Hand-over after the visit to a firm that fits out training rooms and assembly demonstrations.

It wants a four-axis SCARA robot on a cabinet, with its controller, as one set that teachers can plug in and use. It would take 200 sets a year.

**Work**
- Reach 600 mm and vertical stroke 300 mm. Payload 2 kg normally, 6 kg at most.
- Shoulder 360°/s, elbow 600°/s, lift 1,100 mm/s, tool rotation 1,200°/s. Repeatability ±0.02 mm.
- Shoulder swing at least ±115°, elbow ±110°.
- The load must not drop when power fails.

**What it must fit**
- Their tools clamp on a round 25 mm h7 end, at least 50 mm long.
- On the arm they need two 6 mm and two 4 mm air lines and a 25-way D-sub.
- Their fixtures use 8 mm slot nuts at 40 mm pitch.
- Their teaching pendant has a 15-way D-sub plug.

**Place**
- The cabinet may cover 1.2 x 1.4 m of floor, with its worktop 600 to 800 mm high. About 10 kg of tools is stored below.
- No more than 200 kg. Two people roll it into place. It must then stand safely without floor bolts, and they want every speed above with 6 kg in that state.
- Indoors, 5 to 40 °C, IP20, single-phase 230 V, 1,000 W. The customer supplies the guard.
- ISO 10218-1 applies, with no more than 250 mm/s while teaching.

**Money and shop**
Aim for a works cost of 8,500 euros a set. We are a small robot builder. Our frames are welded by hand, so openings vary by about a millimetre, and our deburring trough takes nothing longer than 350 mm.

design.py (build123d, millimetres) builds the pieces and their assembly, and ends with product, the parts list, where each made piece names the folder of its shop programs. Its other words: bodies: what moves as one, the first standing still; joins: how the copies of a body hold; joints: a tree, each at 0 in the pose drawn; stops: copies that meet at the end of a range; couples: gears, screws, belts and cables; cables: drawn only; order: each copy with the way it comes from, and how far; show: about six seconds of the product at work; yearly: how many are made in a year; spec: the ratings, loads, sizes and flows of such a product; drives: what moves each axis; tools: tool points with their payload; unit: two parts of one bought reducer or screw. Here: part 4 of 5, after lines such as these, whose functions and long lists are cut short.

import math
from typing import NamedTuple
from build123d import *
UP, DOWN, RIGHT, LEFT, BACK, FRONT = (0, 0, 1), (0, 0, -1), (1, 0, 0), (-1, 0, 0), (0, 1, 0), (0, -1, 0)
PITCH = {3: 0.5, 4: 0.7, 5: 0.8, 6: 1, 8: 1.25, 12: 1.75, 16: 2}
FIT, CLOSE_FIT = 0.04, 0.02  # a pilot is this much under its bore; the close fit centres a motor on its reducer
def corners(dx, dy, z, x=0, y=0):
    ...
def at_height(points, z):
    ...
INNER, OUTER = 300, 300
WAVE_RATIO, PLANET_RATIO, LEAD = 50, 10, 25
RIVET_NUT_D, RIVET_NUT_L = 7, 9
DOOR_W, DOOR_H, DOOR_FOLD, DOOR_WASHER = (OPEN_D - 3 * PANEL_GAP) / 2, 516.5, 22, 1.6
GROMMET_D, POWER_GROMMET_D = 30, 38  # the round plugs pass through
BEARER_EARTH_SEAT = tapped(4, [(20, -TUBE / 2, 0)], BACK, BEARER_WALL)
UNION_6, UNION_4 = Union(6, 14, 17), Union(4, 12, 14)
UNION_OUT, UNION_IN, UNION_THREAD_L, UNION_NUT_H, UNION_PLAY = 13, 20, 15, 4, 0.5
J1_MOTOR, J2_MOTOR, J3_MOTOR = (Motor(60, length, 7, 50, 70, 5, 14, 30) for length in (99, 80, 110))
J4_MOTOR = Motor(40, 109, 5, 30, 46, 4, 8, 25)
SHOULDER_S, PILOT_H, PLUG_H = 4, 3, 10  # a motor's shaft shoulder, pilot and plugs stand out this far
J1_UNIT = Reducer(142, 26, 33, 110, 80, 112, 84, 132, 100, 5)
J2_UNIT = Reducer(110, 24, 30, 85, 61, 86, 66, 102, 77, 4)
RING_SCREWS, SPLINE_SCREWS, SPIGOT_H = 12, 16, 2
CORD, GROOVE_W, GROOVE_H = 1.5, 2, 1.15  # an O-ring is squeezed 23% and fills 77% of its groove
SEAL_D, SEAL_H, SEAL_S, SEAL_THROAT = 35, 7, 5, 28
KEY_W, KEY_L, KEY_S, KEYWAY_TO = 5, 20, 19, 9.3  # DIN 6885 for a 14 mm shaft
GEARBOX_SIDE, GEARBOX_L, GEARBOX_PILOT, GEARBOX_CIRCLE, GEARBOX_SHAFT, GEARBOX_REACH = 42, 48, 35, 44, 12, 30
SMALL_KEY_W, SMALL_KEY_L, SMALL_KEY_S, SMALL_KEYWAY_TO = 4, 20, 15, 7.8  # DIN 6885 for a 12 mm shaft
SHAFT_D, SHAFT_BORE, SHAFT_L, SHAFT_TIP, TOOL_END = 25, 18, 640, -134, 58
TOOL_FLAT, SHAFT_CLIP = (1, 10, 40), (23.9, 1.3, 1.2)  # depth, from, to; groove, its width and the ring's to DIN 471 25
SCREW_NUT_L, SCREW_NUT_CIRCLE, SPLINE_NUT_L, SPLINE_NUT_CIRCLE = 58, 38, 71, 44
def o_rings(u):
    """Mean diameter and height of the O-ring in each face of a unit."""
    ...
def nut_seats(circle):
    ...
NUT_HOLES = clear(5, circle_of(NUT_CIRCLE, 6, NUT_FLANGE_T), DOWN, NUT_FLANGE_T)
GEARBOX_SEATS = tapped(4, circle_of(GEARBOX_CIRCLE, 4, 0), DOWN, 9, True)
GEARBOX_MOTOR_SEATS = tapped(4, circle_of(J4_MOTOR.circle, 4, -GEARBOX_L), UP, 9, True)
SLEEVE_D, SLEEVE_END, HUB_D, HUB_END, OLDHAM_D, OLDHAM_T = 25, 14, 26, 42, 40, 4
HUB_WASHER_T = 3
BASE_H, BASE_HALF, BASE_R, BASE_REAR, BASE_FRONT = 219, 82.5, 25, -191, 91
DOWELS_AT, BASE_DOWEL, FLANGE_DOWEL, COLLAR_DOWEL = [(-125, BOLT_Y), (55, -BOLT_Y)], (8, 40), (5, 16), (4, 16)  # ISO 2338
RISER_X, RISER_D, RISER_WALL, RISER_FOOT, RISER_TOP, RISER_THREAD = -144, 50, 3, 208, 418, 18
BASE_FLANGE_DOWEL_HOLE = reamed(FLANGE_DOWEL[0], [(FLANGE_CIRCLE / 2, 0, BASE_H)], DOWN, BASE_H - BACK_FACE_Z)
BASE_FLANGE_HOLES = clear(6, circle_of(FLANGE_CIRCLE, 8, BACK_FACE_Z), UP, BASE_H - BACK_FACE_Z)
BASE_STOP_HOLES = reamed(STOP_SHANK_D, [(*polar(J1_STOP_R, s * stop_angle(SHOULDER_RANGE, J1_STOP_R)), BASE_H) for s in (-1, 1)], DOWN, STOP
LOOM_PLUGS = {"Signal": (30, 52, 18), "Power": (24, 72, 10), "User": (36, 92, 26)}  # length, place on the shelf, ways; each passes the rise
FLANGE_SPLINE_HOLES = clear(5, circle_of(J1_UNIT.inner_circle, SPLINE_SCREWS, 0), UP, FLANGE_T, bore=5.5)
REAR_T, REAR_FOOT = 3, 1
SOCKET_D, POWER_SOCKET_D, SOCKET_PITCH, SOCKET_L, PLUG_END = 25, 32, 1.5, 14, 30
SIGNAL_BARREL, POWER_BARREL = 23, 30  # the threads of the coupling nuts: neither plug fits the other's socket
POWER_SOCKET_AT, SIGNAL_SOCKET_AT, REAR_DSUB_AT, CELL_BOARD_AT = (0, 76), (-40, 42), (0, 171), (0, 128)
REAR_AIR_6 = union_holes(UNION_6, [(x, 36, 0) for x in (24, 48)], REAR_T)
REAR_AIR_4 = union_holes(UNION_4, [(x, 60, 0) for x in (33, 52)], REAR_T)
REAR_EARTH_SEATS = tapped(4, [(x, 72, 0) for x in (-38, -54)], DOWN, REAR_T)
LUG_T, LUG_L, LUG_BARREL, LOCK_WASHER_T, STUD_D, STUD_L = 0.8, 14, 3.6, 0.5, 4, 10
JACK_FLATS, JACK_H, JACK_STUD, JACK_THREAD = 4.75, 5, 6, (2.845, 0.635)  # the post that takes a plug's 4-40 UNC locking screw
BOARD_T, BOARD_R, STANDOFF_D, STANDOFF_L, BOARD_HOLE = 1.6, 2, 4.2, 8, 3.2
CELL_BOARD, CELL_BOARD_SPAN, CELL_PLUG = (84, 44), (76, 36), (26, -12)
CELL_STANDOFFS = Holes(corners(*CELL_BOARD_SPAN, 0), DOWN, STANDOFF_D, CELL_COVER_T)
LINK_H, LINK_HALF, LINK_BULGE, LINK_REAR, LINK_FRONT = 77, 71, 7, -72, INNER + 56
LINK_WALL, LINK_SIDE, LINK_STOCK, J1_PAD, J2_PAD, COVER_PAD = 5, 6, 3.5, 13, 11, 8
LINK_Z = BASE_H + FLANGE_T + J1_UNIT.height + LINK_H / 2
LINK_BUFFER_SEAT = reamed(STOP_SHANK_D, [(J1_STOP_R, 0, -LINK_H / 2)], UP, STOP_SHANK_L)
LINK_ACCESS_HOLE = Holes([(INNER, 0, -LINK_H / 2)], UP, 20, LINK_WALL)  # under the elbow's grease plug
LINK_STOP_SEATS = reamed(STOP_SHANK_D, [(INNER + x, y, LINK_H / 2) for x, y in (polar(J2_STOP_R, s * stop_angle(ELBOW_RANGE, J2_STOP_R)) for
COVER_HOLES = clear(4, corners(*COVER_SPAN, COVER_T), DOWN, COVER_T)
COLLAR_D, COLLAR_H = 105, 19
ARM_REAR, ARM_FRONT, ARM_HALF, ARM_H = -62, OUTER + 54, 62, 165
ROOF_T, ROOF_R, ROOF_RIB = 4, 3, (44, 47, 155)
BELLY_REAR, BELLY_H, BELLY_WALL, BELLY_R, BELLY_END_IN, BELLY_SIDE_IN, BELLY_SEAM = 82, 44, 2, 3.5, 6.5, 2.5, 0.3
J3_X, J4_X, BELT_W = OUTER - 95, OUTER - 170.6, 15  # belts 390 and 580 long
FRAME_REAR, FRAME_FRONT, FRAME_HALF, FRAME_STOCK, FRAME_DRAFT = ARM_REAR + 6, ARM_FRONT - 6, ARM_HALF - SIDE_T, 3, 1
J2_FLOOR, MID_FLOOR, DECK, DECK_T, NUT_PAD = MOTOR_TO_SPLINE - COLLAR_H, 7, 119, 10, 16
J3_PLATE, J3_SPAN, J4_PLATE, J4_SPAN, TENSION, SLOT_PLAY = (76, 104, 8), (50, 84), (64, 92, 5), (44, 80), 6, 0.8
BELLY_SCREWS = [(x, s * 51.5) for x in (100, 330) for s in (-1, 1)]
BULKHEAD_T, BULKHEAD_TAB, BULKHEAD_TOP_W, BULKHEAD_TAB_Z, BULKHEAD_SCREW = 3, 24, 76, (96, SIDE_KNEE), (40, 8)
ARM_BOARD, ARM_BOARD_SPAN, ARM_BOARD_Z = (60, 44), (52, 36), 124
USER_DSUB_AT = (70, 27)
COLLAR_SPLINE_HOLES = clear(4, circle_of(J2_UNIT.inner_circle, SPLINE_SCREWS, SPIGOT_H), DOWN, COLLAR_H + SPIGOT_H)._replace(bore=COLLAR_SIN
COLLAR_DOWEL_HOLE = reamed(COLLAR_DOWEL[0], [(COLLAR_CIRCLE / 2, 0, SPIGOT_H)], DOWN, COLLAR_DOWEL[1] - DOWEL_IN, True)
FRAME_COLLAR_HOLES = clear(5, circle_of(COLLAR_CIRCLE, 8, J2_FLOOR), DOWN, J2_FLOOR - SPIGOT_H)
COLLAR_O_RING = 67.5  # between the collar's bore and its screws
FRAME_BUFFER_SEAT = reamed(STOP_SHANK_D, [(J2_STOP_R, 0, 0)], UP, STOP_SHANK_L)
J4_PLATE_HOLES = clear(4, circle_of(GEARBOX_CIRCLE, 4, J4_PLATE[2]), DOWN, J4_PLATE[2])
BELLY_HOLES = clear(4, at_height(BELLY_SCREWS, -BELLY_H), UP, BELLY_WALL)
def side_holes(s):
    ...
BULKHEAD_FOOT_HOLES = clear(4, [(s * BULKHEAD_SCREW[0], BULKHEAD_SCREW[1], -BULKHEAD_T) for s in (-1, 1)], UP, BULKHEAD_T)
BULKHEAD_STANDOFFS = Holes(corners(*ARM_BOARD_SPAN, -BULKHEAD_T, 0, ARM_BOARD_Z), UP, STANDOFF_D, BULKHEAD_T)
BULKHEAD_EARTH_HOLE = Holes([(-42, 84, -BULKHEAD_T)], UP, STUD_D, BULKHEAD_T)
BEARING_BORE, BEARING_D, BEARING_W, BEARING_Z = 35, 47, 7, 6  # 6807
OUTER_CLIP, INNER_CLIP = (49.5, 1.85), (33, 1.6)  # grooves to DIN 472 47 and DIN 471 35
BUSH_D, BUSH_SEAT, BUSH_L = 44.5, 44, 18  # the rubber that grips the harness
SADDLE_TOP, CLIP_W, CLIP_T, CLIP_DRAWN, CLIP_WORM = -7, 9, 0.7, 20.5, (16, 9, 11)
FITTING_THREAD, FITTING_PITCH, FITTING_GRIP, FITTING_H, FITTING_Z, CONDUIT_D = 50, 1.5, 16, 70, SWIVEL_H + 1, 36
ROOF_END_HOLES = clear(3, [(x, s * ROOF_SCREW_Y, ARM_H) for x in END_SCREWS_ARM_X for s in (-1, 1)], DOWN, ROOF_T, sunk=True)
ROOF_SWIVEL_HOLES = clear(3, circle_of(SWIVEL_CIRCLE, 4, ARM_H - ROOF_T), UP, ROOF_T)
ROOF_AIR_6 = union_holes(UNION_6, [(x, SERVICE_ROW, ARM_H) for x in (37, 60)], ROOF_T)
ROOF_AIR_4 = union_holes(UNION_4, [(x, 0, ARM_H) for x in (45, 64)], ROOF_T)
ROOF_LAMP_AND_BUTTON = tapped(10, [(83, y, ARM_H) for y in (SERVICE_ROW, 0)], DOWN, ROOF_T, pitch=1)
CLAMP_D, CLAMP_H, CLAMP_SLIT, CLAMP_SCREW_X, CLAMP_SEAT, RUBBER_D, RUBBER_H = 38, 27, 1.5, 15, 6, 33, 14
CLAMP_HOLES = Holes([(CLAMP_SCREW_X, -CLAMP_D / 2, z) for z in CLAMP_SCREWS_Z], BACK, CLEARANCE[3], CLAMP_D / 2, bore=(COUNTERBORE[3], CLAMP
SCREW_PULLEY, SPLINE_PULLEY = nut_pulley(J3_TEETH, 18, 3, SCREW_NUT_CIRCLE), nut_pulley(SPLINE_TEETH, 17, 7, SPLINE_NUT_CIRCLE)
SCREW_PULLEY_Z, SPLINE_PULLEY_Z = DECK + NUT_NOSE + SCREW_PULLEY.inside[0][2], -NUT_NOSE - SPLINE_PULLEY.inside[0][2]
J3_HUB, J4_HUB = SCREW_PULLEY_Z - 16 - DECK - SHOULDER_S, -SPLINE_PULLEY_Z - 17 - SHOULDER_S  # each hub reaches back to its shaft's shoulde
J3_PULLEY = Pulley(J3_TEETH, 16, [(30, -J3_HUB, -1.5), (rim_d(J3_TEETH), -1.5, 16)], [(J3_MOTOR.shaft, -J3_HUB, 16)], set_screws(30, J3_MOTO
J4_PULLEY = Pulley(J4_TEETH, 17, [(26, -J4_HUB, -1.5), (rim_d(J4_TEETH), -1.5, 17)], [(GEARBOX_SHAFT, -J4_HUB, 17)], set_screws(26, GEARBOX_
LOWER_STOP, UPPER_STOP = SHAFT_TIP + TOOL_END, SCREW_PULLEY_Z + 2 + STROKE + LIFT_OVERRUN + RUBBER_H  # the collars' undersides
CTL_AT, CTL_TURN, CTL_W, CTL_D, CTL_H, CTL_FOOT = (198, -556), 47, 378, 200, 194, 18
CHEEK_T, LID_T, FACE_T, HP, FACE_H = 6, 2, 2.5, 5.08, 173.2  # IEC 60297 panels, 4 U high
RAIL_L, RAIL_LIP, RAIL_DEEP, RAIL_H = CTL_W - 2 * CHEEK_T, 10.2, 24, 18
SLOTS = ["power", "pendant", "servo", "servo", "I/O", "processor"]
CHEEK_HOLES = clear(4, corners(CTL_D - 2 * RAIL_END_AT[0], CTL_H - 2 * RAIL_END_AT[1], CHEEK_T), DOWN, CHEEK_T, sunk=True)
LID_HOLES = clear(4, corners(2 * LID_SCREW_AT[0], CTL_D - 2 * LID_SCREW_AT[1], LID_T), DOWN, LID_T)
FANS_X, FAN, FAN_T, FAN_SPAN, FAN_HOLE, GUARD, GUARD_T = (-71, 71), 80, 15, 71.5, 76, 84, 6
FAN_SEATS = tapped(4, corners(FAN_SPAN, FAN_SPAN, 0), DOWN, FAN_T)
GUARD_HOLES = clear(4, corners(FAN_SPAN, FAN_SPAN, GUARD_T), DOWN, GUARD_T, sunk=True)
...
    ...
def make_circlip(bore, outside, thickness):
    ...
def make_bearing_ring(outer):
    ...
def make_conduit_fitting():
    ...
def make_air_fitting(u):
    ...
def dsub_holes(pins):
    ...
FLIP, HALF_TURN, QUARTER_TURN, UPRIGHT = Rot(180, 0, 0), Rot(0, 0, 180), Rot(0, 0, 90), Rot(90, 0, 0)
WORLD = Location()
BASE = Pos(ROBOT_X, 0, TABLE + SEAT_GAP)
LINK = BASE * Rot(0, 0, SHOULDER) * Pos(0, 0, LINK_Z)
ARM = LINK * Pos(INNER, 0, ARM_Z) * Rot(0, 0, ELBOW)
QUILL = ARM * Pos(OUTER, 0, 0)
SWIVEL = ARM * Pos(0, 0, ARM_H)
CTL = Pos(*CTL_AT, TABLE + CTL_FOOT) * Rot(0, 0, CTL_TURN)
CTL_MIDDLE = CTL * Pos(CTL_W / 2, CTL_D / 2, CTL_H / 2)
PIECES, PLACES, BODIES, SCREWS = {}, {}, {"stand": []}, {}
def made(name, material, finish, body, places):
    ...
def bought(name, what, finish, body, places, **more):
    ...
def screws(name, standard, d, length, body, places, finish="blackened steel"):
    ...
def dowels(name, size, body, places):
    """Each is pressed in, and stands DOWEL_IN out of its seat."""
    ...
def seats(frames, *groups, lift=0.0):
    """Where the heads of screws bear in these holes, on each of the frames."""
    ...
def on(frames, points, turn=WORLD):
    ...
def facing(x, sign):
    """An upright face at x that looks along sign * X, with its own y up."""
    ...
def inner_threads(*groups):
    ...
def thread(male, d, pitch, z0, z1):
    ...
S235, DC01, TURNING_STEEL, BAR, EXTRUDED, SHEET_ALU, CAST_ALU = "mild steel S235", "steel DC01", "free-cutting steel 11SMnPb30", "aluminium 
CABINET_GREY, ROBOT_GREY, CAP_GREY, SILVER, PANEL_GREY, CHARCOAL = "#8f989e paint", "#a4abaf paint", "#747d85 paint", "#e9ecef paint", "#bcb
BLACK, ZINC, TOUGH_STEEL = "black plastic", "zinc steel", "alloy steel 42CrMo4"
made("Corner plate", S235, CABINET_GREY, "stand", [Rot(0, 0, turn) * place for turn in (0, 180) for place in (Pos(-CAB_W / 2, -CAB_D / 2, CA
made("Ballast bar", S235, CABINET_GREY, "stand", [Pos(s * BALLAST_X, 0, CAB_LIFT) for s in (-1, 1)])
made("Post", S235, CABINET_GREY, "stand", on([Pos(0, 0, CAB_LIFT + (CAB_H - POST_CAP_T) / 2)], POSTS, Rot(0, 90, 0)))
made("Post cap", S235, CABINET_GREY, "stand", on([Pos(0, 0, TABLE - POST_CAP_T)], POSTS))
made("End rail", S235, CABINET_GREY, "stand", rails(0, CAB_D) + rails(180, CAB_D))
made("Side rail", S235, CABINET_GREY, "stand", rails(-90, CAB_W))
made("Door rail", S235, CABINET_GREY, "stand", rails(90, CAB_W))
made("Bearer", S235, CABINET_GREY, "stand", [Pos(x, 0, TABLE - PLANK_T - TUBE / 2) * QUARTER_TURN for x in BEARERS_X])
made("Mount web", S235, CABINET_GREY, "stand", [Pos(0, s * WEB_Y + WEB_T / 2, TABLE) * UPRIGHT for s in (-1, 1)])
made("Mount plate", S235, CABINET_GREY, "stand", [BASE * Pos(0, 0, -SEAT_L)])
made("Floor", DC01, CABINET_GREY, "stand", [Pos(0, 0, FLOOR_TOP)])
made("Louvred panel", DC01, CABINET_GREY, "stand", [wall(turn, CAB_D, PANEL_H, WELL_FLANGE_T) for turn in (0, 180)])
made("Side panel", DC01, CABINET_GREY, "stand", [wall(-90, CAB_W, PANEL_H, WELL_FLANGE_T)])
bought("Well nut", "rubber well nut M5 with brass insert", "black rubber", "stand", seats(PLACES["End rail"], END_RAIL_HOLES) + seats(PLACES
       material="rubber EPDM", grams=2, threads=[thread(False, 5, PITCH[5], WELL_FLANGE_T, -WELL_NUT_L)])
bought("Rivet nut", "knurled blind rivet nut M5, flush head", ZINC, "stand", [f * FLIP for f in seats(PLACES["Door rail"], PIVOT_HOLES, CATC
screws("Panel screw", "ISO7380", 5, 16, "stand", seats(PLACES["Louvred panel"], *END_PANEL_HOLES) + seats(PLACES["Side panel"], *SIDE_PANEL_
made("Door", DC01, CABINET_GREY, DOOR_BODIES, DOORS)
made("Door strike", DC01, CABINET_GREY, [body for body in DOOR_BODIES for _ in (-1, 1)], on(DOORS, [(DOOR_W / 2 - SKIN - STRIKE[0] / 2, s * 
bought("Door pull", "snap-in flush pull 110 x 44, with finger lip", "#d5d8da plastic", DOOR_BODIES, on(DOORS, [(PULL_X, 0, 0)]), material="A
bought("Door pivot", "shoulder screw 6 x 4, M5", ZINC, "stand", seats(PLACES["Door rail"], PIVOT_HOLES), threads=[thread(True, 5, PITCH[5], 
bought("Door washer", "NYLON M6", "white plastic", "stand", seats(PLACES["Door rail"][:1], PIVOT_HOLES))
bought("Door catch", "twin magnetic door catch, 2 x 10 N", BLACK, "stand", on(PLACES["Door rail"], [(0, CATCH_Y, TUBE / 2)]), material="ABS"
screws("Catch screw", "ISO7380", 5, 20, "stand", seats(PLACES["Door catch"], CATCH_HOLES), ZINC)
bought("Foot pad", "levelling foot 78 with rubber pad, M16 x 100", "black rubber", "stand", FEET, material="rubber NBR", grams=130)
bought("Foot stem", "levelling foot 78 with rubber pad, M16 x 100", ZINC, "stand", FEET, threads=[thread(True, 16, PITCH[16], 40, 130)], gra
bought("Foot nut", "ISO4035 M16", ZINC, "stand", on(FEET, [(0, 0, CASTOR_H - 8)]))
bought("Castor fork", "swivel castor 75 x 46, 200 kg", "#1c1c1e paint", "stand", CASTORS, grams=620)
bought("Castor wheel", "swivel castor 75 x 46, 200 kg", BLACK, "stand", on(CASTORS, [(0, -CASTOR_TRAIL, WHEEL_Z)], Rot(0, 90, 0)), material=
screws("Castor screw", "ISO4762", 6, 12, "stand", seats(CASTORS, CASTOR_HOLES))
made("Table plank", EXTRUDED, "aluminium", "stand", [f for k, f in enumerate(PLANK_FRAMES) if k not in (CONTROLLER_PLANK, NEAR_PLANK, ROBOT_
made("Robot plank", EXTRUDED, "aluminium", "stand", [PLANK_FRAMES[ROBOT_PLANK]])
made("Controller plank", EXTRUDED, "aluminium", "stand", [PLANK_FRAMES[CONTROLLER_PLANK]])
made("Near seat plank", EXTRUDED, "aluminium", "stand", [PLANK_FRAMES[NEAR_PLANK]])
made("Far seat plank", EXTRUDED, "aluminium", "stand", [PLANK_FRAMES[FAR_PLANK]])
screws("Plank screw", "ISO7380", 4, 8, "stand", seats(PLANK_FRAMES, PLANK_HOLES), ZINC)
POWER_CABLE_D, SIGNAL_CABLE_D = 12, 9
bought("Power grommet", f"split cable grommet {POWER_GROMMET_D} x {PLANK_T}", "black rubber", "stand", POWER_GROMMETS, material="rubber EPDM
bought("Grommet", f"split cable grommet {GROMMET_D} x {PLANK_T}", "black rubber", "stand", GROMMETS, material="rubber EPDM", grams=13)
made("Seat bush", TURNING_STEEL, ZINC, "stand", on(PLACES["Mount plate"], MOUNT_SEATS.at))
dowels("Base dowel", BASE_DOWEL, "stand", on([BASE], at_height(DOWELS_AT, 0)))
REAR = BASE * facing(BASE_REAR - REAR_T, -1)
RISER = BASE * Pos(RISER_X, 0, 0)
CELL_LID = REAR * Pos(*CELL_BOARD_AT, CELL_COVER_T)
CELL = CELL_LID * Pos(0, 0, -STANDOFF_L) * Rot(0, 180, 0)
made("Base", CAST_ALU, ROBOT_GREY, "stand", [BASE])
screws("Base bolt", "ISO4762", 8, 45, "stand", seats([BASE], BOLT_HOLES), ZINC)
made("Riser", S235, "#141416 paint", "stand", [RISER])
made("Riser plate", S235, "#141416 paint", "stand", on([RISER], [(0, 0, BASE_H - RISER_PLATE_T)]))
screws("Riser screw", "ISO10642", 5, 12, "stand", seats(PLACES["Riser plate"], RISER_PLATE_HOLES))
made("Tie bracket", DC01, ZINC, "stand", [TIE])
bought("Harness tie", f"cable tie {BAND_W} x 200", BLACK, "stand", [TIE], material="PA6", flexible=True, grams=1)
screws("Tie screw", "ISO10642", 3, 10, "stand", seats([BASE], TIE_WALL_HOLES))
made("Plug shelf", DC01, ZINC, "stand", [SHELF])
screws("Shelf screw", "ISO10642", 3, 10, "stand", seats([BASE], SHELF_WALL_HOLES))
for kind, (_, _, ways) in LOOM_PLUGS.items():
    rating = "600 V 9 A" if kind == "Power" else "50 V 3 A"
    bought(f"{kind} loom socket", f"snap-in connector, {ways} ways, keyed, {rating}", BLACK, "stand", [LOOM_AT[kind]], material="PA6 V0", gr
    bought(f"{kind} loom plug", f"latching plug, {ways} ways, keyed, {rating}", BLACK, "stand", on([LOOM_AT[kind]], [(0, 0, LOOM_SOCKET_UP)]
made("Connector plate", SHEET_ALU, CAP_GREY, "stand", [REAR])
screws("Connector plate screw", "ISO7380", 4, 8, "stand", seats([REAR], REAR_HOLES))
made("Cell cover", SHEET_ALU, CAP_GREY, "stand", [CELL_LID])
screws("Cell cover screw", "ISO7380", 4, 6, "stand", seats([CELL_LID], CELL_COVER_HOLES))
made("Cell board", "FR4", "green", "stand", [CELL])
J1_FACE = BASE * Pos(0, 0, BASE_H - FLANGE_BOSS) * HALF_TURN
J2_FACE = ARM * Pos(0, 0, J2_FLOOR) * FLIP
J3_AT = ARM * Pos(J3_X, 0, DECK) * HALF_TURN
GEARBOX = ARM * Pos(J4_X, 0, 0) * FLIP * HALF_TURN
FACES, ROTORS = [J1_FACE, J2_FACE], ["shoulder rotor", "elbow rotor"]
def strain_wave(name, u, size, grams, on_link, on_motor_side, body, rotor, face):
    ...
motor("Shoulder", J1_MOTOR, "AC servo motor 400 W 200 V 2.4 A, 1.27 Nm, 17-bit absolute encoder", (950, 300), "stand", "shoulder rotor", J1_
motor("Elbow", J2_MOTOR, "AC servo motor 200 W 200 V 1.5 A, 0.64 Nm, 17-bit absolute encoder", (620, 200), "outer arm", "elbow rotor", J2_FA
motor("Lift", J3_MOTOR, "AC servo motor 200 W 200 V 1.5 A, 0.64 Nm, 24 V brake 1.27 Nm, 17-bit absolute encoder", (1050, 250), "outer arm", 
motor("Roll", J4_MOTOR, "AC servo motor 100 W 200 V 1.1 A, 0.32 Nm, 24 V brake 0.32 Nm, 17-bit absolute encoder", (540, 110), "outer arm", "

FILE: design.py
strain_wave("Shoulder", J1_UNIT, 32, (260, 920, 920, 510), LINK * Pos(0, 0, -LINK_H / 2) * FLIP, BASE * Pos(0, 0, LINK_Z - LINK_H / 2) * FLIP, "stand", "shoulder rotor", J1_FACE)
strain_wave("Elbow", J2_UNIT, 25, (140, 460, 450, 310), LINK * Pos(INNER, 0, LINK_H / 2), ARM * Pos(0, 0, -COLLAR_H - J2_UNIT.height), "outer arm", "elbow rotor", J2_FACE)
made("Shoulder flange", BAR, "aluminium", "stand", [BASE * Pos(0, 0, BASE_H)])
screws("Shoulder spline screw", "ISO4762", 5, 16, "stand", seats(PLACES["Shoulder flange"], FLANGE_SPLINE_HOLES))
screws("Shoulder flange screw", "ISO4762", 6, 25, "stand", seats([BASE], BASE_FLANGE_HOLES))
dowels("Flange dowel", FLANGE_DOWEL, "stand", on([BASE], BASE_FLANGE_DOWEL_HOLE.at))
made("Elbow collar", BAR, "aluminium", "outer arm", [ARM])
screws("Elbow spline screw", "ISO4762", 4, 20, "outer arm", seats([ARM], COLLAR_SPLINE_HOLES))
screws("Elbow collar screw", "ISO4762", 5, 25, "outer arm", seats([ARM], FRAME_COLLAR_HOLES))
dowels("Collar dowel", COLLAR_DOWEL, "outer arm", on([ARM], COLLAR_DOWEL_HOLE.at))
bought("Collar O-ring", f"ORING {COLLAR_O_RING - CORD:g}x{CORD}", "black rubber", "outer arm", [ARM * Pos(0, 0, SPIGOT_H + GROOVE_H - CORD / 2)], material="rubber NBR")
bought("Lip seal", "rotary shaft seal 25 x 35 x 7", "black rubber", ["stand", "outer arm"], on(FACES, [(0, 0, SEAL_S)]), material="rubber NBR", grams=5)
bought("Key", "parallel key DIN 6885 A 5 x 5 x 20", "steel", [*ROTORS, "lift rotor"], [*FACES, J3_AT], grams=4)
made("Seal sleeve", "steel C45", "blackened steel", ROTORS, FACES)
made("Hub washer", TURNING_STEEL, "blackened steel", ROTORS, on(FACES, [(0, 0, HUB_END)]))
screws("Hub screw", "ISO4762", 5, 25, ROTORS, on(FACES, [(0, 0, HUB_END + HUB_WASHER_T)]))
STOP_BODIES, BUFFER_BODIES = ["stand"] * 2 + ["inner link"] * 2, ["inner link", "outer arm"]
made("Stop pin", TOUGH_STEEL, ZINC, STOP_BODIES, seats([BASE], BASE_STOP_HOLES) + seats([LINK], LINK_STOP_SEATS))
made("Buffer core", TOUGH_STEEL, "blackened steel", BUFFER_BODIES, seats([LINK], LINK_BUFFER_SEAT) + seats([ARM], FRAME_BUFFER_SEAT))
made("Buffer", "TPU", "#9a8250 plastic", BUFFER_BODIES, PLACES["Buffer core"])

# ---------------------------------------------------------------- inner link
made("Inner link", CAST_ALU, ROBOT_GREY, "inner link", [LINK])
made("Link cap", "ABS", ROBOT_GREY, "inner link", [LINK * facing(LINK_REAR, -1), LINK * facing(LINK_FRONT, 1)])
screws("Link cap screw", "ISO4762", 4, 12, "inner link", seats(PLACES["Link cap"], LINK_CAP_HOLES))
made("Link cover", SHEET_ALU, ROBOT_GREY, "inner link", [LINK * Pos(0, 0, LINK_H / 2)])
screws("Link cover screw", "ISO7380", 4, 8, "inner link", seats(PLACES["Link cover"], COVER_HOLES))
bought("Grease plug", "taper screw plug DIN 906 M8 x 1", ZINC, "inner link", [LINK * Pos(0, 0, J1_PAD - LINK_H / 2), LINK * Pos(INNER, 0, LINK_H / 2 - J2_PAD) * FLIP], grams=2, threads=[thread(True, 8, 1, 0, -8)])
bought("Blanking plug", f"snap-in blanking plug {LINK_ACCESS_HOLE.d}", "#a4abaf plastic", "inner link", seats([LINK], LINK_ACCESS_HOLE), material="LDPE", grams=1)

# ---------------------------------------------------------------- outer arm
SCREW_NUT, SPLINE_NUT = QUILL * Pos(0, 0, DECK), QUILL * FLIP
# The shaft and both nuts are sold as one matched set; the spline nut, which is fitted first, has a name of its own
SCREW_UNIT, SPLINE_UNIT = f"ball screw spline shaft {SHAFT_D} x {LEAD} with rotary ball screw nut", f"rotary ball spline nut {SHAFT_D} with support bearing"
GEARBOX_UNIT = f"planetary gearbox {GEARBOX_SIDE}, {PLANET_RATIO}:1"
made("Arm frame", CAST_ALU, "aluminium", "outer arm", [ARM])
bought("Shaft", SCREW_UNIT, "steel", "quill", [QUILL * Pos(0, 0, SHAFT_TIP)], grams=1150)
bought("Screw nut", SCREW_UNIT, "steel", "screw nut", [SCREW_NUT], grams=480, threads=inner_threads(nut_seats(SCREW_NUT_CIRCLE)))
bought("Screw nut housing", SCREW_UNIT, "steel", "outer arm", [SCREW_NUT], grams=330)
bought("Spline nut", SPLINE_UNIT, "steel", "spline nut", [SPLINE_NUT], grams=520, threads=inner_threads(nut_seats(SPLINE_NUT_CIRCLE)))
bought("Spline nut housing", SPLINE_UNIT, "steel", "outer arm", [SPLINE_NUT], grams=330)
screws("Screw nut screw", "ISO4762", 5, 16, "outer arm", seats([SCREW_NUT], NUT_HOLES))
screws("Spline nut screw", "ISO4762", 5, 16, "outer arm", seats([SPLINE_NUT], NUT_HOLES))
made("Screw pulley", BAR, "aluminium", "screw nut", [QUILL * Pos(0, 0, SCREW_PULLEY_Z) * FLIP])
made("Spline pulley", BAR, "aluminium", "spline nut", [QUILL * Pos(0, 0, SPLINE_PULLEY_Z)])
made("Lift pulley", BAR, "aluminium", "lift rotor", [J3_AT * Pos(0, 0, SHOULDER_S + J3_HUB)])
made("Roll pulley", BAR, "aluminium", "roll pulley", [GEARBOX * Pos(0, 0, SHOULDER_S + J4_HUB)])
screws("Screw pulley screw", "ISO4762", 5, 20, "screw nut", seats(PLACES["Screw pulley"], *SCREW_PULLEY.holes))
screws("Spline pulley screw", "ISO4762", 5, 16, "spline nut", seats(PLACES["Spline pulley"], *SPLINE_PULLEY.holes))


def set_screw_places(frame, pulley, shaft, key):
    """One bears on the key, the other on the shaft."""
    tips = (shaft / 2 + key / 2 - 0.5, (shaft - FIT / 2) / 2)
    return [seats([frame], g, lift=tip + 6 - Vector(g.at[0][:2]).length)[0] for g, tip in zip(pulley.holes, tips)]


screws("Set screw", "ISO4026", 4, 6, ["lift rotor"] * 2 + ["roll pulley"] * 2,
       set_screw_places(PLACES["Lift pulley"][0], J3_PULLEY, J3_MOTOR.shaft, KEY_W) + set_screw_places(PLACES["Roll pulley"][0], J4_PULLEY, GEARBOX_SHAFT, SMALL_KEY_W))
bought("Lift belt", "toothed belt HTD 390-5M-15", "black rubber", "outer arm", [ARM * Pos(J3_X, 0, SCREW_PULLEY_Z - BELT_W - 0.5)], material="rubber CR", grams=22)
bought("Roll belt", "toothed belt HTD 580-5M-15", "black rubber", "outer arm", [ARM * Pos(J4_X, 0, SPLINE_PULLEY_Z + 1)], material="rubber CR", grams=33)
made("Lift motor plate", SHEET_ALU, "aluminium", "outer arm", [J3_AT])
bought("Lift plate washer", "ISO7089 M5", ZINC, "outer arm", on([J3_AT], corners(*J3_SPAN, J3_PLATE[2])))
screws("Lift plate screw", "ISO4762", 5, 20, "outer arm", on(PLACES["Lift plate washer"], [(0, 0, 1)]))
made("Roll motor plate", S235, ZINC, "outer arm", [GEARBOX])
bought("Roll plate washer", "ISO7089 M4", ZINC, "outer arm", on([GEARBOX], corners(*J4_SPAN, J4_PLATE[2])))
screws("Roll plate screw", "ISO4762", 4, 12, "outer arm", on(PLACES["Roll plate washer"], [(0, 0, 0.8)]))
bought("Gearbox", GEARBOX_UNIT, "steel", "outer arm", [GEARBOX], grams=300, threads=inner_threads(GEARBOX_SEATS, GEARBOX_MOTOR_SEATS))
bought("Gearbox output", GEARBOX_UNIT, "steel", "roll pulley", [GEARBOX], grams=80)
bought("Gearbox input", GEARBOX_UNIT, "steel", "roll rotor", [GEARBOX], grams=35)
bought("Gearbox key", "parallel key DIN 6885 A 4 x 4 x 20", "steel", "roll pulley", [GEARBOX], grams=2.4)
screws("Gearbox screw", "ISO4762", 4, 12, "outer arm", seats([GEARBOX], J4_PLATE_HOLES))
made("Stop collar", "stainless steel 303", "steel", "quill", on([QUILL * Rot(0, 0, 110)], [(0, 0, LOWER_STOP), (0, 0, UPPER_STOP)]))
screws("Stop collar screw", "ISO4762", 3, 12, "quill", seats(PLACES["Stop collar"], CLAMP_HOLES))
made("Stop rubber", "rubber NBR", "black rubber", "quill", on([QUILL], [(0, 0, LOWER_STOP + CLAMP_H), (0, 0, UPPER_STOP - RUBBER_H)]))
bought("Shaft circlip", f"inverted circlip AV {SHAFT_D} x {SHAFT_CLIP[2]}", "steel", "quill", on([QUILL * Rot(0, 0, 110)], [(0, 0, LOWER_STOP - SHAFT_CLIP[2]), (0, 0, UPPER_STOP + CLAMP_H)]), material="spring steel", flexible=True, grams=2)

BULKHEADS = [ARM * facing(FRAME_REAR, 1), ARM * facing(FRAME_FRONT, -1)]
ARM_BOARD_AT = BULKHEADS[0] * Pos(0, ARM_BOARD_Z, STANDOFF_L - BULKHEAD_T)
made("Bulkhead", DC01, ZINC, "outer arm", BULKHEADS)
screws("Bulkhead screw", "ISO7380", 4, 10, "outer arm", seats(BULKHEADS, BULKHEAD_FOOT_HOLES))
made("Arm board", "FR4", "green", "outer arm", [ARM_BOARD_AT])
made("Right arm side", EXTRUDED, SILVER, "outer arm", [ARM])
made("Left arm side", EXTRUDED, SILVER, "outer arm", [ARM])
screws("Arm side screw", "ISO10642", 3, 8, "outer arm", seats([ARM], *side_holes(-1), *side_holes(1)))
made("Arm roof", EXTRUDED, CAP_GREY, "outer arm", [ARM])
screws("Roof screw", "ISO10642", 3, 8, "outer arm", seats([ARM], ROOF_END_HOLES))
made("Arm cap", "ABS", CAP_GREY, "outer arm", [ARM * facing(ARM_REAR, -1), ARM * facing(ARM_FRONT, 1)])
screws("Arm cap screw", "ISO4762", 3, 6, "outer arm", seats(PLACES["Arm cap"], ARM_CAP_HOLES), ZINC)
BELLY_SPACER_L = BELLY_H - BELLY_WALL
bought("Belly spacer", f"hexagon spacer M4 x {BELLY_SPACER_L}, male and female", ZINC, "outer arm", on([ARM], at_height(BELLY_SCREWS, 0), FLIP), grams=13,
       threads=[thread(True, 4, PITCH[4], 0, -6), thread(False, 4, PITCH[4], BELLY_SPACER_L, BELLY_SPACER_L - 12)])
made("Belly cover", "ABS", CAP_GREY, "outer arm", [ARM])
screws("Belly screw", "ISO7380", 4, 10, "outer arm", seats([ARM], BELLY_HOLES), ZINC)

# ---------------------------------------------------------------- conduit, swivel and user services
BEARING_UNIT = "ball bearing 6807-2RS 35 x 47 x 7"
made("Swivel housing", BAR, "#141416 paint", "outer arm", [SWIVEL])
screws("Swivel screw", "ISO4762", 3, 10, "outer arm", seats([ARM], ROOF_SWIVEL_HOLES))
bought("Swivel outer ring", BEARING_UNIT, "steel", "outer arm", [SWIVEL * Pos(0, 0, BEARING_Z)], grams=17)
bought("Swivel inner ring", BEARING_UNIT, "steel", "swivel", [SWIVEL * Pos(0, 0, BEARING_Z)], grams=12)
bought("Housing circlip", "inverted circlip JV 47 x 1.75", "blackened steel", "outer arm", [SWIVEL * Pos(0, 0, BEARING_Z + BEARING_W)], material="spring steel", flexible=True, grams=5)
bought("Spindle circlip", "inverted circlip AV 35 x 1.5", "blackened steel", "swivel", [SWIVEL * Pos(0, 0, BEARING_Z - 1.5)], material="spring steel", flexible=True, grams=4)
made("Swivel spindle", "acetal (POM)", BLACK, "swivel", [SWIVEL])
made("Harness bush", "rubber NBR", "black rubber", "outer arm", [SWIVEL])

bought("Harness clip", f"worm-drive hose clip DIN 3017, 32 to 50 x {CLIP_W}", "steel", "outer arm", [SWIVEL * Pos(0, 0, (SADDLE_TOP - BUSH_L) / 2)], material="stainless steel 304", grams=18)
bought("Conduit fitting", "conduit fitting 36, M50 x 1.5 female", BLACK, ["stand", "swivel"], [RISER * Pos(0, 0, RISER_TOP - FITTING_GRIP), SWIVEL * Pos(0, 0, FITTING_Z)],
       material="PA6", grams=85, threads=[thread(False, FITTING_THREAD, FITTING_PITCH, 0, FITTING_GRIP)])
SERVICE_BODIES = ["stand"] * 2 + ["outer arm"] * 2
for u, at_rear, on_roof, grams in ((UNION_6, REAR_AIR_6, ROOF_AIR_6, (22, 3.3)), (UNION_4, REAR_AIR_4, ROOF_AIR_4, (15, 1.9))):
    bought(f"Air fitting {u.hose}", f"push-in bulkhead union {u.hose} mm, M{u.thread} x 1, nickel plated", "steel", SERVICE_BODIES, seats([REAR], at_rear) + seats([ARM], on_roof),
           material="brass C360", grams=grams[0], threads=[thread(True, u.thread, 1, 0, -UNION_THREAD_L)])
    bought(f"Air nut {u.hose}", f"lock nut M{u.thread} x 1, nickel plated", "steel", SERVICE_BODIES, seats([REAR], at_rear, lift=-REAR_T - UNION_NUT_H) + seats([ARM], on_roof, lift=-ROOF_T - UNION_NUT_H),
           material="brass C360", grams=grams[1], threads=[thread(False, u.thread, 1, 0, UNION_NUT_H)])
bought("User socket", "D-sub socket, 25 ways", "steel", SERVICE_BODIES[1:3], [REAR * Pos(*REAR_DSUB_AT, 0), ARM * Pos(*USER_DSUB_AT, ARM_H)], grams=14)
LAMP_AT, RELEASE_AT = seats([ARM], ROOF_LAMP_AND_BUTTON)
bought("Status lamp", "panel LED lamp, red, 10 mA, M10 x 1", "#c8323a plastic", "outer arm", [LAMP_AT], material="PC", grams=5, threads=[thread(True, 10, 1, 0, -10)])
bought("Brake release button", "push button switch 24 V 1 A, M10 x 1", "steel", "outer arm", [RELEASE_AT], grams=8, threads=[thread(True, 10, 1, 0, -10)])

# ---------------------------------------------------------------- controller
FRONTS = [CTL * Pos(x, 0, CTL_H / 2) * UPRIGHT for x in SLOTS_X]
POWER_FACE, PENDANT_FACE, *CARD_FACES = FRONTS
BACK_FACE = CTL * Pos(CTL_W - SLOTS_X[0], CTL_D, CTL_H / 2) * HALF_TURN * UPRIGHT
TOP_LID, BOTTOM_LID = CTL_MIDDLE * Pos(0, 0, CTL_H / 2 - LID_T), CTL_MIDDLE * Pos(0, 0, -CTL_H / 2)
BACKPLANE_FACE = BACK_FACE * Pos(REAR_MIDDLE, BACKPLANE_Y, -BACKPLANE_LIFT) * Rot(0, 180, 0)
made("Controller cheek", SHEET_ALU, CHARCOAL, "stand", [CTL_MIDDLE * facing(s * RAIL_L / 2, s) for s in (-1, 1)])
made("Controller rail", EXTRUDED, SILVER, "stand", [CTL_MIDDLE * Rot(0, 0, turn) * Rot(0, tilt, 0) * Pos(0, -CTL_D / 2, -CTL_H / 2) for turn in (0, 180) for tilt in (0, 180)])
screws("Cheek screw", "ISO10642", 4, 16, "stand", seats(PLACES["Controller cheek"], CHEEK_HOLES))
bought("Card guide", f"card guide {CARD_DEEP} deep, with lead-ins and split pegs", BLACK, "stand", [CTL_MIDDLE * turn * Pos(x, 0, RAIL_H - CTL_H / 2) for turn in (WORLD, FLIP) for x in CARDS_X], material="PBT-GF30 V0", grams=14)
made("Controller top", SHEET_ALU, SILVER, "stand", [TOP_LID])
screws("Top screw", "ISO7380", 4, 10, "stand", seats([TOP_LID], LID_HOLES), ZINC)
bought("Fan", "fan 80 x 15, 24 V 2 W", BLACK, "stand", on([TOP_LID], [(x, 0, 0) for x in FANS_X]), material="PBT-GF30", grams=55, threads=inner_threads(FAN_SEATS))
bought("Fan guard", "fan guard 80", "#4a4d50 plastic", "stand", on(PLACES["Fan"], [(0, 0, LID_T)]), material="ABS", grams=18)
screws("Fan screw", "ISO10642", 4, 20, "stand", seats(PLACES["Fan guard"], GUARD_HOLES))
made("Controller bottom", SHEET_ALU, SILVER, "stand", [BOTTOM_LID])
bought("Case foot", "rubber case foot 28 x 18 with steel washer", "black rubber", "stand", on([BOTTOM_LID], at_height(LID_HOLES.at, 0), FLIP), material="rubber NBR", grams=12)
screws("Case foot screw", "ISO7380", 4, 16, "stand", on(PLACES["Case foot"], [(0, 0, 6)]))
bought("Power supply", "power supply 230 V to 24 V 3 A, fused", "aluminium", "stand", [BOTTOM_LID * Pos(*SUPPLY_AT, LID_T)], grams=330, threads=inner_threads(unit_seats(SUPPLY)))
bought("Mains filter", "mains filter 250 V 10 A", "steel", "stand", [BOTTOM_LID * Pos(*FILTER_AT, LID_T)], grams=170, threads=inner_threads(unit_seats(FILTER)))
bought("Contactor", "contactor 230 V 12 A with mirror contact, coil 24 V 3 W", "#8a8d90 plastic", "stand", on([BOTTOM_LID], at_height(CONTACTORS_AT, LID_T)), material="PA6-GF30 V0", grams=230, threads=inner_threads(unit_seats(CONTACTOR)))
screws("Unit screw", "ISO7380", 4, 8, "stand", seats([BOTTOM_LID], BOTTOM_UNIT_HOLES), ZINC)
made("Power panel", SHEET_ALU, PANEL_GREY, "stand", [POWER_FACE])
made("Pendant panel", SHEET_ALU, PANEL_GREY, "stand", [PENDANT_FACE])
made("Servo panel", SHEET_ALU, PANEL_GREY, "stand", CARD_FACES[:2])
made("IO panel", SHEET_ALU, PANEL_GREY, "stand", CARD_FACES[2:3])
made("Processor panel", SHEET_ALU, PANEL_GREY, "stand", CARD_FACES[3:])
made("Controller back", SHEET_ALU, PANEL_GREY, "stand", [BACK_FACE])
screws("Rack screw", "ISO7380", 3, 8, "stand", [s for f, kind in zip([*FRONTS, BACK_FACE], [*SLOTS, "rear"]) for s in seats([f], face_holes(kind))], ZINC)
BUTTON_THREAD = [thread(True, BUTTON_D, 1, 0, -10)]
bought("Stop button", "emergency stop button 16 mm, two break contacts 24 V 3 A", "#e0141e plastic", "stand", [POWER_FACE * Pos(*STOP_BUTTON_AT, 1)], material="PC", grams=25, threads=BUTTON_THREAD)
bought("Stop ring", "emergency stop legend ring 16 x 32", "#e8a020 plastic", "stand", [POWER_FACE * Pos(*STOP_BUTTON_AT, 0)], material="PC", grams=1)
bought("Start button", "push button switch 16 mm, green, make contact, 24 V 3 A", "#17703a plastic", "stand", [POWER_FACE * Pos(*START_BUTTON_AT, 0)], material="PC", grams=8, threads=BUTTON_THREAD)
bought("Off button", "push button switch 16 mm, red, break contact, 24 V 3 A", "#b4141e plastic", "stand", [POWER_FACE * Pos(*OFF_BUTTON_AT, 0)], material="PC", grams=8, threads=BUTTON_THREAD)
bought("Mode switch", "key switch 16 mm, Auto and Teach, three change-over poles that break before they make, 24 V 1 A", "steel", "stand", [BACK_FACE * Pos(*CTL_MODE_AT, 0)], grams=25, threads=BUTTON_THREAD)
BUTTON_NUTS = on([POWER_FACE], at_height([STOP_BUTTON_AT, START_BUTTON_AT, OFF_BUTTON_AT], -FACE_T - 3), QUARTER_TURN) + on([BACK_FACE], [(*CTL_MODE_AT, -FACE_T - 3)])
bought("Button nut", "thin nut M16 x 1", BLACK, "stand", BUTTON_NUTS, material="PA6", grams=1, threads=[thread(False, BUTTON_D, 1, 0, 3)])
bought("Mains switch", "rocker switch and circuit breaker, two poles, 250 V 10 A", "#a01822 plastic", "stand", [POWER_FACE * Pos(*ROCKER_AT, 0)], material="PA6 V0", grams=22)
bought("Mains inlet", "snap-in mains inlet, three poles, 250 V 10 A", BLACK, "stand", [POWER_FACE * Pos(*INLET_AT, 0)], material="PA6 V0", grams=14)
screws("Earth screw", "ISO7380", 4, 10, "stand", seats([POWER_FACE], EARTH_SEAT) + seats([BOTTOM_LID], BOTTOM_EARTH_SEATS) + seats([REAR], REAR_EARTH_SEATS), ZINC)
# Each end of an earth wire has a lug and a stud of its own: the sheet's thickness there, and the lug's turn. The bottom cover is the controller's earth bar
EARTH_STUDS = {"panel": (FACE_T, -90), "inlet": (LID_T, 180), "to panel": (LID_T, 0), "to robot": (LID_T, 180), "to dock 1": (LID_T, 180), "to dock 2": (LID_T, 180),
               "base": (REAR_T, -90), "to cabinet": (REAR_T, -90), "arm": (BULKHEAD_T, 90)}
EARTHS = [*EARTH_STUDS, "cabinet"]
EARTH_BODIES = ["outer arm" if name == "arm" else "stand" for name in EARTHS]
bought("Earth stud", f"STUD M{STUD_D}x{STUD_L}", ZINC, "outer arm", on(BULKHEADS[:1], BULKHEAD_EARTH_HOLE.at))
EARTH_POSTS = [f * FLIP for f in PLACES["Earth screw"]] + PLACES["Earth stud"]
EARTH_POINTS = [f * Pos(0, 0, t) * Rot(0, 0, turn) for f, (t, turn) in zip(EARTH_POSTS, EARTH_STUDS.values())]
EARTH_POINTS.append(PLACES["Bearer"][0] * Plane(BEARER_EARTH_SEAT.at[0], x_dir=DOWN, z_dir=FRONT).location)
bought("Earth washer", "serrated lock washer DIN 6798 A 4.3", ZINC, EARTH_BODIES, EARTH_POINTS, material="spring steel", grams=0.2)
bought("Earth lug", "ring terminal M4, 1.5 mm2", "brass", EARTH_BODIES, on(EARTH_POINTS, [(0, 0, LOCK_WASHER_T)]), material="copper", grams=0.8)
bought("Earth nut", "ISO4032 M4", ZINC, EARTH_BODIES, on(EARTH_POINTS[:-1], [(0, 0, LOCK_WASHER_T + LUG_T)]))
screws("Cabinet earth screw", "ISO7380", 4, 8, "stand", on(EARTH_POINTS[-1:], [(0, 0, LOCK_WASHER_T + LUG_T)]), ZINC)
bought("Pendant socket", "D-sub socket, 15 ways", "#3a3634 plastic", "stand", [PENDANT_FACE * Pos(*PENDANT_AT, 0) * QUARTER_TURN], grams=10)
screws("Pendant panel screw", "ISO7380", 3, 6, "stand", seats([PENDANT_FACE], BLANK_SEATS), ZINC)
bought("Safety socket", "D-sub socket, high density, 15 ways", "#3a3634 plastic", "stand", [BACK_FACE * Pos(*CTL_SAFETY_AT, 0)], grams=7)
bought("Jack post", f"D-sub jack post, 4-40 UNC inside, stud M3 x {JACK_STUD}", "steel", SERVICE_BODIES + ["stand"] * 4,
       [place for name, pins in (("User socket", 25), ("Pendant socket", 15), ("Safety socket", 9)) for place in seats(PLACES[name], dsub_holes(pins))],
       grams=1, threads=[thread(True, 3, PITCH[3], 0, -JACK_STUD), thread(False, *JACK_THREAD, JACK_H, 1)])
SERVO_UNIT, IO_UNIT, PROCESSOR_UNIT = "twin-axis servo amplifier card 230 V, 2 x 8 A peak, with braking resistor and dynamic brakes", "digital I/O card 24 V", "motion processor card 24 V 10 W"


def card(kind, name, socket, unit, faces, grams):
    bought(name, unit, "#2c6e3c plastic", "stand", faces, material="FR4", grams=grams, threads=inner_threads(CARD_SEATS))
    bought(socket, unit, "#3a3634 plastic", "stand", on(faces, [(x, y, 0) for _, x, y in CARD_DSUBS[kind]], QUARTER_TURN), grams=10)


card("servo", "Servo card", "Encoder socket", SERVO_UNIT, CARD_FACES[:2], 750)
card("I/O", "IO card", "IO socket", IO_UNIT, CARD_FACES[2:3], 150)
card("processor", "Processor card", "Serial socket", PROCESSOR_UNIT, CARD_FACES[3:], 220)
bought("Motor socket", SERVO_UNIT, "#1e5a32 plastic", "stand", on(CARD_FACES[:2], MOTOR_SOCKETS_AT), grams=8)
bought("Network socket", PROCESSOR_UNIT, "#222428 plastic", "stand", on(CARD_FACES[3:], [LAN_AT]), grams=4)
bought("USB socket", PROCESSOR_UNIT, "#3a3634 plastic", "stand", on(CARD_FACES[3:], [USB_AT]), grams=4)
bought("Keyboard socket", PROCESSOR_UNIT, "#565a9a plastic", "stand", on(CARD_FACES[3:], [KEYBOARD_AT]), grams=3)
bought("Card handle", "rack card handle, 4 HP", "white plastic", "stand", on(CARD_FACES, at_height(CARD_SEATS.at, 0)), material="PC", grams=3)
screws("Handle screw", "ISO4762", 3, 12, "stand", on(PLACES["Card handle"], [(0, 0, 4)]), ZINC)
made("Backplane", "FR4", "green", "stand", [BACKPLANE_FACE])
bought("Card socket", "backplane socket DIN 41612 C/2, 2 x 16 ways", "#b8b8b0 plastic", "stand", on([BACKPLANE_FACE], at_height(CARD_SOCKETS_AT, BOARD_T)), material="PBT-GF30", grams=7)
screws("Card socket screw", "ISO7380", 2.5, 10, "stand", seats(PLACES["Card socket"], CARD_SOCKET_HOLES), ZINC)
bought("Card dock", "blind-mate power socket, 9 ways, earth first, 500 V 10 A", BLACK, "stand", on([BACK_FACE], at_height(DOCKS_AT, -FACE_T), FLIP), material="PBT-GF30 V0", grams=20, threads=inner_threads(DOCK_SEATS))
screws("Dock screw", "ISO7380", 3, 8, "stand", seats([BACK_FACE], DOCK_HOLES), ZINC)
bought("Backplane standoff", f"STANDOFF M3x{BACKPLANE_LIFT}", ZINC, "stand", on([BACK_FACE], BACKPLANE_STANDOFFS.at, FLIP))
bought("Socket standoff", f"STANDOFF M2.5x{BACKPLANE_LIFT}", ZINC, "stand", on([BACK_FACE], SOCKET_STANDOFFS.at, FLIP))
bought("Standoff", f"STANDOFF M3x{STANDOFF_L}", ZINC, ["stand"] * 4 + ["outer arm"] * 4, on([CELL_LID], CELL_STANDOFFS.at, FLIP) + on(BULKHEADS[:1], BULKHEAD_STANDOFFS.at))
screws("Board screw", "ISO7380", 3, 6, ["stand"] * 4 + ["outer arm"] * 4 + ["stand"] * len(BACKPLANE_SCREWS),
       on([CELL], corners(*CELL_BOARD_SPAN, BOARD_T)) + on([ARM_BOARD_AT], corners(*ARM_BOARD_SPAN, BOARD_T)) + on([BACKPLANE_FACE], at_height(BACKPLANE_SCREWS, BOARD_T)), ZINC)

# Power and signal differ in size, and the live side of each power connection has sockets, not pins
POWER_SOCKETS = [REAR * Pos(*POWER_SOCKET_AT, 0), BACK_FACE * Pos(*CTL_POWER_AT, 0)]
SIGNAL_SOCKETS = [REAR * Pos(*SIGNAL_SOCKET_AT, 0), BACK_FACE * Pos(*CTL_SIGNAL_AT, 0)]
POWER_WAYS, SIGNAL_WAYS = "13 ways and earth, 500 V 10 A", "26 ways, 50 V 2 A"


def round_connector(socket, plug, what, d, barrel, grams, places):
    bought(socket, f"keyed circular connector M{barrel} with {what[0]}, panel thread M{d} x {SOCKET_PITCH}, {what[2]}", "steel", "stand", places, grams=grams,
           threads=[thread(True, d, SOCKET_PITCH, 0, -SOCKET_L), thread(True, barrel, 1, 5, 13)])
    bought(plug, f"keyed circular plug M{barrel} with {what[1]} and cable clamp, {what[2]}", BLACK, "stand", places, grams=grams + 5, threads=[thread(False, barrel, 1, 5, 13)])


def socket_nuts(name, d, grams, sockets):
    bought(name, f"lock nut M{d} x {SOCKET_PITCH}", "steel", "stand", [f * Pos(0, 0, -t - 4) for f, t in zip(sockets, (REAR_T, FACE_T))], grams=grams, threads=[thread(False, d, SOCKET_PITCH, 0, 4)])


round_connector("Power receptacle", "Power coupler", ("pins", "sockets", POWER_WAYS), POWER_SOCKET_D, POWER_BARREL, 70, POWER_SOCKETS[:1])
round_connector("Power socket", "Power plug", ("sockets", "pins", POWER_WAYS), POWER_SOCKET_D, POWER_BARREL, 70, POWER_SOCKETS[1:])
round_connector("Round socket", "Round plug", ("sockets", "pins", SIGNAL_WAYS), SOCKET_D, SIGNAL_BARREL, 45, SIGNAL_SOCKETS)
socket_nuts("Power socket nut", POWER_SOCKET_D, 12, POWER_SOCKETS)
socket_nuts("Socket nut", SOCKET_D, 9, SIGNAL_SOCKETS)


def copies(name, shape=None):
    shape = make_screw(*SCREWS[name]) if shape is None else shape
    return [place * shape for place in PLACES[name]]


if __name__ == "__main__":
    assembly = Compound(children=[
        *copies("Corner plate", make_corner_plate()),  # Corner plate
        *copies("Ballast bar", make_ballast_bar()),  # Ballast bar
        *copies("Post", make_post()),  # Post
        *copies("Post cap", make_post_cap()),  # Post cap
        *copies("End rail", make_end_rail()),  # End rail
        *copies("Side rail", make_side_rail()),  # Side rail
        *copies("Door rail", make_door_rail()),  # Door rail

        *copies("Bearer", make_bearer()),  # Bearer
        *copies("Mount web", make_mount_web()),  # Mount web
        *copies("Mount plate", make_mount_plate()),  # Mount plate
        *copies("Floor", make_floor()),  # Floor
        *copies("Louvred panel", make_louvred_panel()),  # Louvred panel
        *copies("Side panel", make_side_panel()),  # Side panel
        *copies("Well nut", make_well_nut()),  # Well nut
        *copies("Rivet nut", make_ring(5, RIVET_NUT_D, RIVET_NUT_L)),  # Rivet nut
        *copies("Panel screw"),  # Panel screw
        *copies("Door", make_door()),  # Door
        *copies("Door strike", make_door_strike()),  # Door strike
        *copies("Door pull", make_door_pull()),  # Door pull
        *copies("Door pivot", make_door_pivot()),  # Door pivot
        *copies("Door washer", make_ring(6.4, 12, DOOR_WASHER)),  # Door washer
        *copies("Door catch", make_door_catch()),  # Door catch
        *copies("Catch screw"),  # Catch screw
        *copies("Foot pad", make_foot_pad()),  # Foot pad
        *copies("Foot stem", make_foot_stem()),  # Foot stem
        *copies("Foot nut", make_nut(16, 24, 8)),  # Foot nut
        *copies("Castor fork", make_castor_fork()),  # Castor fork
        *copies("Castor wheel", make_castor_wheel()),  # Castor wheel
        *copies("Castor screw"),  # Castor screw
        *copies("Table plank", make_table_plank()),  # Table plank
        *copies("Robot plank", make_robot_plank()),  # Robot plank
        *copies("Controller plank", make_controller_plank()),  # Controller plank
        *copies("Near seat plank", make_near_seat_plank()),  # Near seat plank
        *copies("Far seat plank", make_far_seat_plank()),  # Far seat plank
        *copies("Plank screw"),  # Plank screw
        *copies("Power grommet", make_grommet(POWER_GROMMET_D, POWER_CABLE_D)),  # Power grommet
        *copies("Grommet", make_grommet(GROMMET_D, SIGNAL_CABLE_D)),  # Grommet
        *copies("Seat bush", make_seat_bush()),  # Seat bush
        *copies("Base dowel", make_dowel(*BASE_DOWEL)),  # Base dowel
        *copies("Base", make_base()),  # Base
        *copies("Base bolt"),  # Base bolt
        *copies("Riser", make_riser()),  # Riser
        *copies("Riser plate", make_riser_plate()),  # Riser plate
        *copies("Riser screw"),  # Riser screw
        *copies("Tie bracket", make_tie_bracket()),  # Tie bracket
        *copies("Harness tie", make_harness_tie()),  # Harness tie
        *copies("Tie screw"),  # Tie screw
        *copies("Plug shelf", make_plug_shelf()),  # Plug shelf
        *copies("Shelf screw"),  # Shelf screw
        *copies("Signal loom socket", make_loom_socket(LOOM_PLUGS["Signal"][0])),  # Signal loom socket
        *copies("Signal loom plug", make_loom_plug(LOOM_PLUGS["Signal"][0])),  # Signal loom plug
        *copies("Power loom socket", make_loom_socket(LOOM_PLUGS["Power"][0])),  # Power loom socket
        *copies("Power loom plug", make_loom_plug(LOOM_PLUGS["Power"][0])),  # Power loom plug
        *copies("User loom socket", make_loom_socket(LOOM_PLUGS["User"][0])),  # User loom socket
        *copies("User loom plug", make_loom_plug(LOOM_PLUGS["User"][0])),  # User loom plug
        *copies("Connector plate", make_connector_plate()),  # Connector plate
        *copies("Connector plate screw"),  # Connector plate screw
        *copies("Cell cover", make_cell_cover()),  # Cell cover
        *copies("Cell cover screw"),  # Cell cover screw
        *copies("Cell board", make_cell_board()),  # Cell board
        *copies("Shoulder motor", make_motor_case(J1_MOTOR)),  # Shoulder motor
        *copies("Shoulder rotor", make_motor_rotor(J1_MOTOR)),  # Shoulder rotor
        *copies("Shoulder motor screw"),  # Shoulder motor screw
        *copies("Elbow motor", make_motor_case(J2_MOTOR)),  # Elbow motor
        *copies("Elbow rotor", make_motor_rotor(J2_MOTOR)),  # Elbow rotor
        *copies("Elbow motor screw"),  # Elbow motor screw
        *copies("Lift motor", make_motor_case(J3_MOTOR, brake=True)),  # Lift motor
        *copies("Lift rotor", make_motor_rotor(J3_MOTOR)),  # Lift rotor
        *copies("Lift motor screw"),  # Lift motor screw
        *copies("Roll motor", make_motor_case(J4_MOTOR, brake=True)),  # Roll motor
        *copies("Roll rotor", make_motor_rotor(J4_MOTOR)),  # Roll rotor
        *copies("Roll motor screw"),  # Roll motor screw
        *copies("Shoulder flexspline", make_flexspline(J1_UNIT)),  # Shoulder flexspline
        *copies("Shoulder outer race", make_outer_race(J1_UNIT)),  # Shoulder outer race
        *copies("Shoulder circular spline", make_circular_spline(J1_UNIT)),  # Shoulder circular spline
        *copies("Shoulder wave generator", make_wave_generator(J1_UNIT)),  # Shoulder wave generator
        *copies("Shoulder ring screw"),  # Shoulder ring screw
        *copies("Shoulder link O-ring", make_o_ring(o_rings(J1_UNIT)[0][0])),  # Shoulder link O-ring
        *copies("Shoulder spline O-ring", make_o_ring(o_rings(J1_UNIT)[1][0])),  # Shoulder spline O-ring
        *copies("Elbow flexspline", make_flexspline(J2_UNIT)),  # Elbow flexspline
        *copies("Elbow outer race", make_outer_race(J2_UNIT)),  # Elbow outer race
        *copies("Elbow circular spline", make_circular_spline(J2_UNIT)),  # Elbow circular spline
        *copies("Elbow wave generator", make_wave_generator(J2_UNIT)),  # Elbow wave generator
        *copies("Elbow ring screw"),  # Elbow ring screw
        *copies("Elbow link O-ring", make_o_ring(o_rings(J2_UNIT)[0][0])),  # Elbow link O-ring
        *copies("Elbow spline O-ring", make_o_ring(o_rings(J2_UNIT)[1][0])),  # Elbow spline O-ring
        *copies("Shoulder flange", make_shoulder_flange()),  # Shoulder flange
        *copies("Shoulder spline screw"),  # Shoulder spline screw
        *copies("Shoulder flange screw"),  # Shoulder flange screw
        *copies("Flange dowel", make_dowel(*FLANGE_DOWEL)),  # Flange dowel
        *copies("Elbow collar", make_elbow_collar()),  # Elbow collar
        *copies("Elbow spline screw"),  # Elbow spline screw
        *copies("Elbow collar screw"),  # Elbow collar screw
        *copies("Collar dowel", make_dowel(*COLLAR_DOWEL)),  # Collar dowel
        *copies("Collar O-ring", make_o_ring(COLLAR_O_RING)),  # Collar O-ring
        *copies("Lip seal", make_lip_seal()),  # Lip seal
        *copies("Key", make_key()),  # Key
        *copies("Seal sleeve", make_seal_sleeve()),  # Seal sleeve
        *copies("Hub washer", make_hub_washer()),  # Hub washer
        *copies("Hub screw"),  # Hub screw
        *copies("Stop pin", make_stop_pin()),  # Stop pin
        *copies("Buffer core", make_buffer_core()),  # Buffer core
        *copies("Buffer", make_buffer()),  # Buffer
        *copies("Inner link", make_inner_link()),  # Inner link
        *copies("Link cap", make_link_cap()),  # Link cap
        *copies("Link cap screw"),  # Link cap screw
        *copies("Link cover", make_link_cover()),  # Link cover
        *copies("Link cover screw"),  # Link cover screw
        *copies("Grease plug", make_screw("DIN906", 8, 8)),  # Grease plug
        *copies("Blanking plug", make_blanking_plug()),  # Blanking plug
        *copies("Arm frame", make_arm_frame()),  # Arm frame
        *copies("Shaft", make_shaft()),  # Shaft
        *copies("Screw nut", make_screw_nut()),  # Screw nut
        *copies("Screw nut housing", make_nut_housing()),  # Screw nut housing
        *copies("Spline nut", make_spline_nut()),  # Spline nut
        *copies("Spline nut housing", make_nut_housing()),  # Spline nut housing
        *copies("Screw nut screw"),  # Screw nut screw
        *copies("Spline nut screw"),  # Spline nut screw
        *copies("Screw pulley", make_screw_pulley()),  # Screw pulley
        *copies("Spline pulley", make_spline_pulley()),  # Spline pulley
        *copies("Lift pulley", make_lift_pulley()),  # Lift pulley
        *copies("Roll pulley", make_roll_pulley()),  # Roll pulley
        *copies("Screw pulley screw"),  # Screw pulley screw
        *copies("Spline pulley screw"),  # Spline pulley screw
        *copies("Set screw"),  # Set screw
        *copies("Lift belt", make_belt(J3_PULLEY, SCREW_PULLEY, OUTER - J3_X, BELT_W)),  # Lift belt
        *copies("Roll belt", make_belt(J4_PULLEY, SPLINE_PULLEY, OUTER - J4_X, BELT_W)),  # Roll belt
        *copies("Lift motor plate", make_lift_motor_plate()),  # Lift motor plate
        *copies("Lift plate washer", make_ring(5.3, 10, 1)),  # Lift plate washer
        *copies("Lift plate screw"),  # Lift plate screw
        *copies("Roll motor plate", make_roll_motor_plate()),  # Roll motor plate
        *copies("Roll plate washer", make_ring(4.3, 9, 0.8)),  # Roll plate washer
        *copies("Roll plate screw"),  # Roll plate screw
        *copies("Gearbox", make_gearbox_case()),  # Gearbox
        *copies("Gearbox output", make_gearbox_output()),  # Gearbox output
        *copies("Gearbox input", make_gearbox_input()),  # Gearbox input
        *copies("Gearbox key", make_small_key()),  # Gearbox key
        *copies("Gearbox screw"),  # Gearbox screw
        *copies("Stop collar", make_stop_collar()),  # Stop collar
        *copies("Stop collar screw"),  # Stop collar screw
        *copies("Stop rubber", make_stop_rubber()),  # Stop rubber
        *copies("Shaft circlip", make_circlip(SHAFT_CLIP[0], 31, SHAFT_CLIP[2])),  # Shaft circlip
        *copies("Bulkhead", make_bulkhead()),  # Bulkhead
        *copies("Bulkhead screw"),  # Bulkhead screw
        *copies("Arm board", make_arm_board()),  # Arm board
        *copies("Right arm side", make_right_arm_side()),  # Right arm side
        *copies("Left arm side", make_left_arm_side()),  # Left arm side
        *copies("Arm side screw"),  # Arm side screw
        *copies("Arm roof", make_arm_roof()),  # Arm roof
        *copies("Roof screw"),  # Roof screw
        *copies("Arm cap", make_arm_cap()),  # Arm cap
        *copies("Arm cap screw"),  # Arm cap screw
        *copies("Belly spacer", make_spacer(4, 7, BELLY_SPACER_L, 6)),  # Belly spacer
        *copies("Belly cover", make_belly_cover()),  # Belly cover
        *copies("Belly screw"),  # Belly screw
        *copies("Swivel housing", make_swivel_housing()),  # Swivel housing
        *copies("Swivel screw"),  # Swivel screw
        *copies("Swivel outer ring", make_bearing_ring(True)),  # Swivel outer ring
        *copies("Swivel inner ring", make_bearing_ring(False)),  # Swivel inner ring
        *copies("Housing circlip", make_circlip(41.5, OUTER_CLIP[0], 1.75)),  # Housing circlip
        *copies("Spindle circlip", make_circlip(INNER_CLIP[0], 41, 1.5)),  # Spindle circlip
        *copies("Swivel spindle", make_swivel_spindle()),  # Swivel spindle
        *copies("Harness bush", make_harness_bush()),  # Harness bush
        *copies("Harness clip", make_harness_clip()),  # Harness clip
        *copies("Conduit fitting", make_conduit_fitting()),  # Conduit fitting
        *copies("Air fitting 6", make_air_fitting(UNION_6)),  # Air fitting 6
        *copies("Air nut 6", make_nut(UNION_6.thread, UNION_6.flats, UNION_NUT_H)),  # Air nut 6
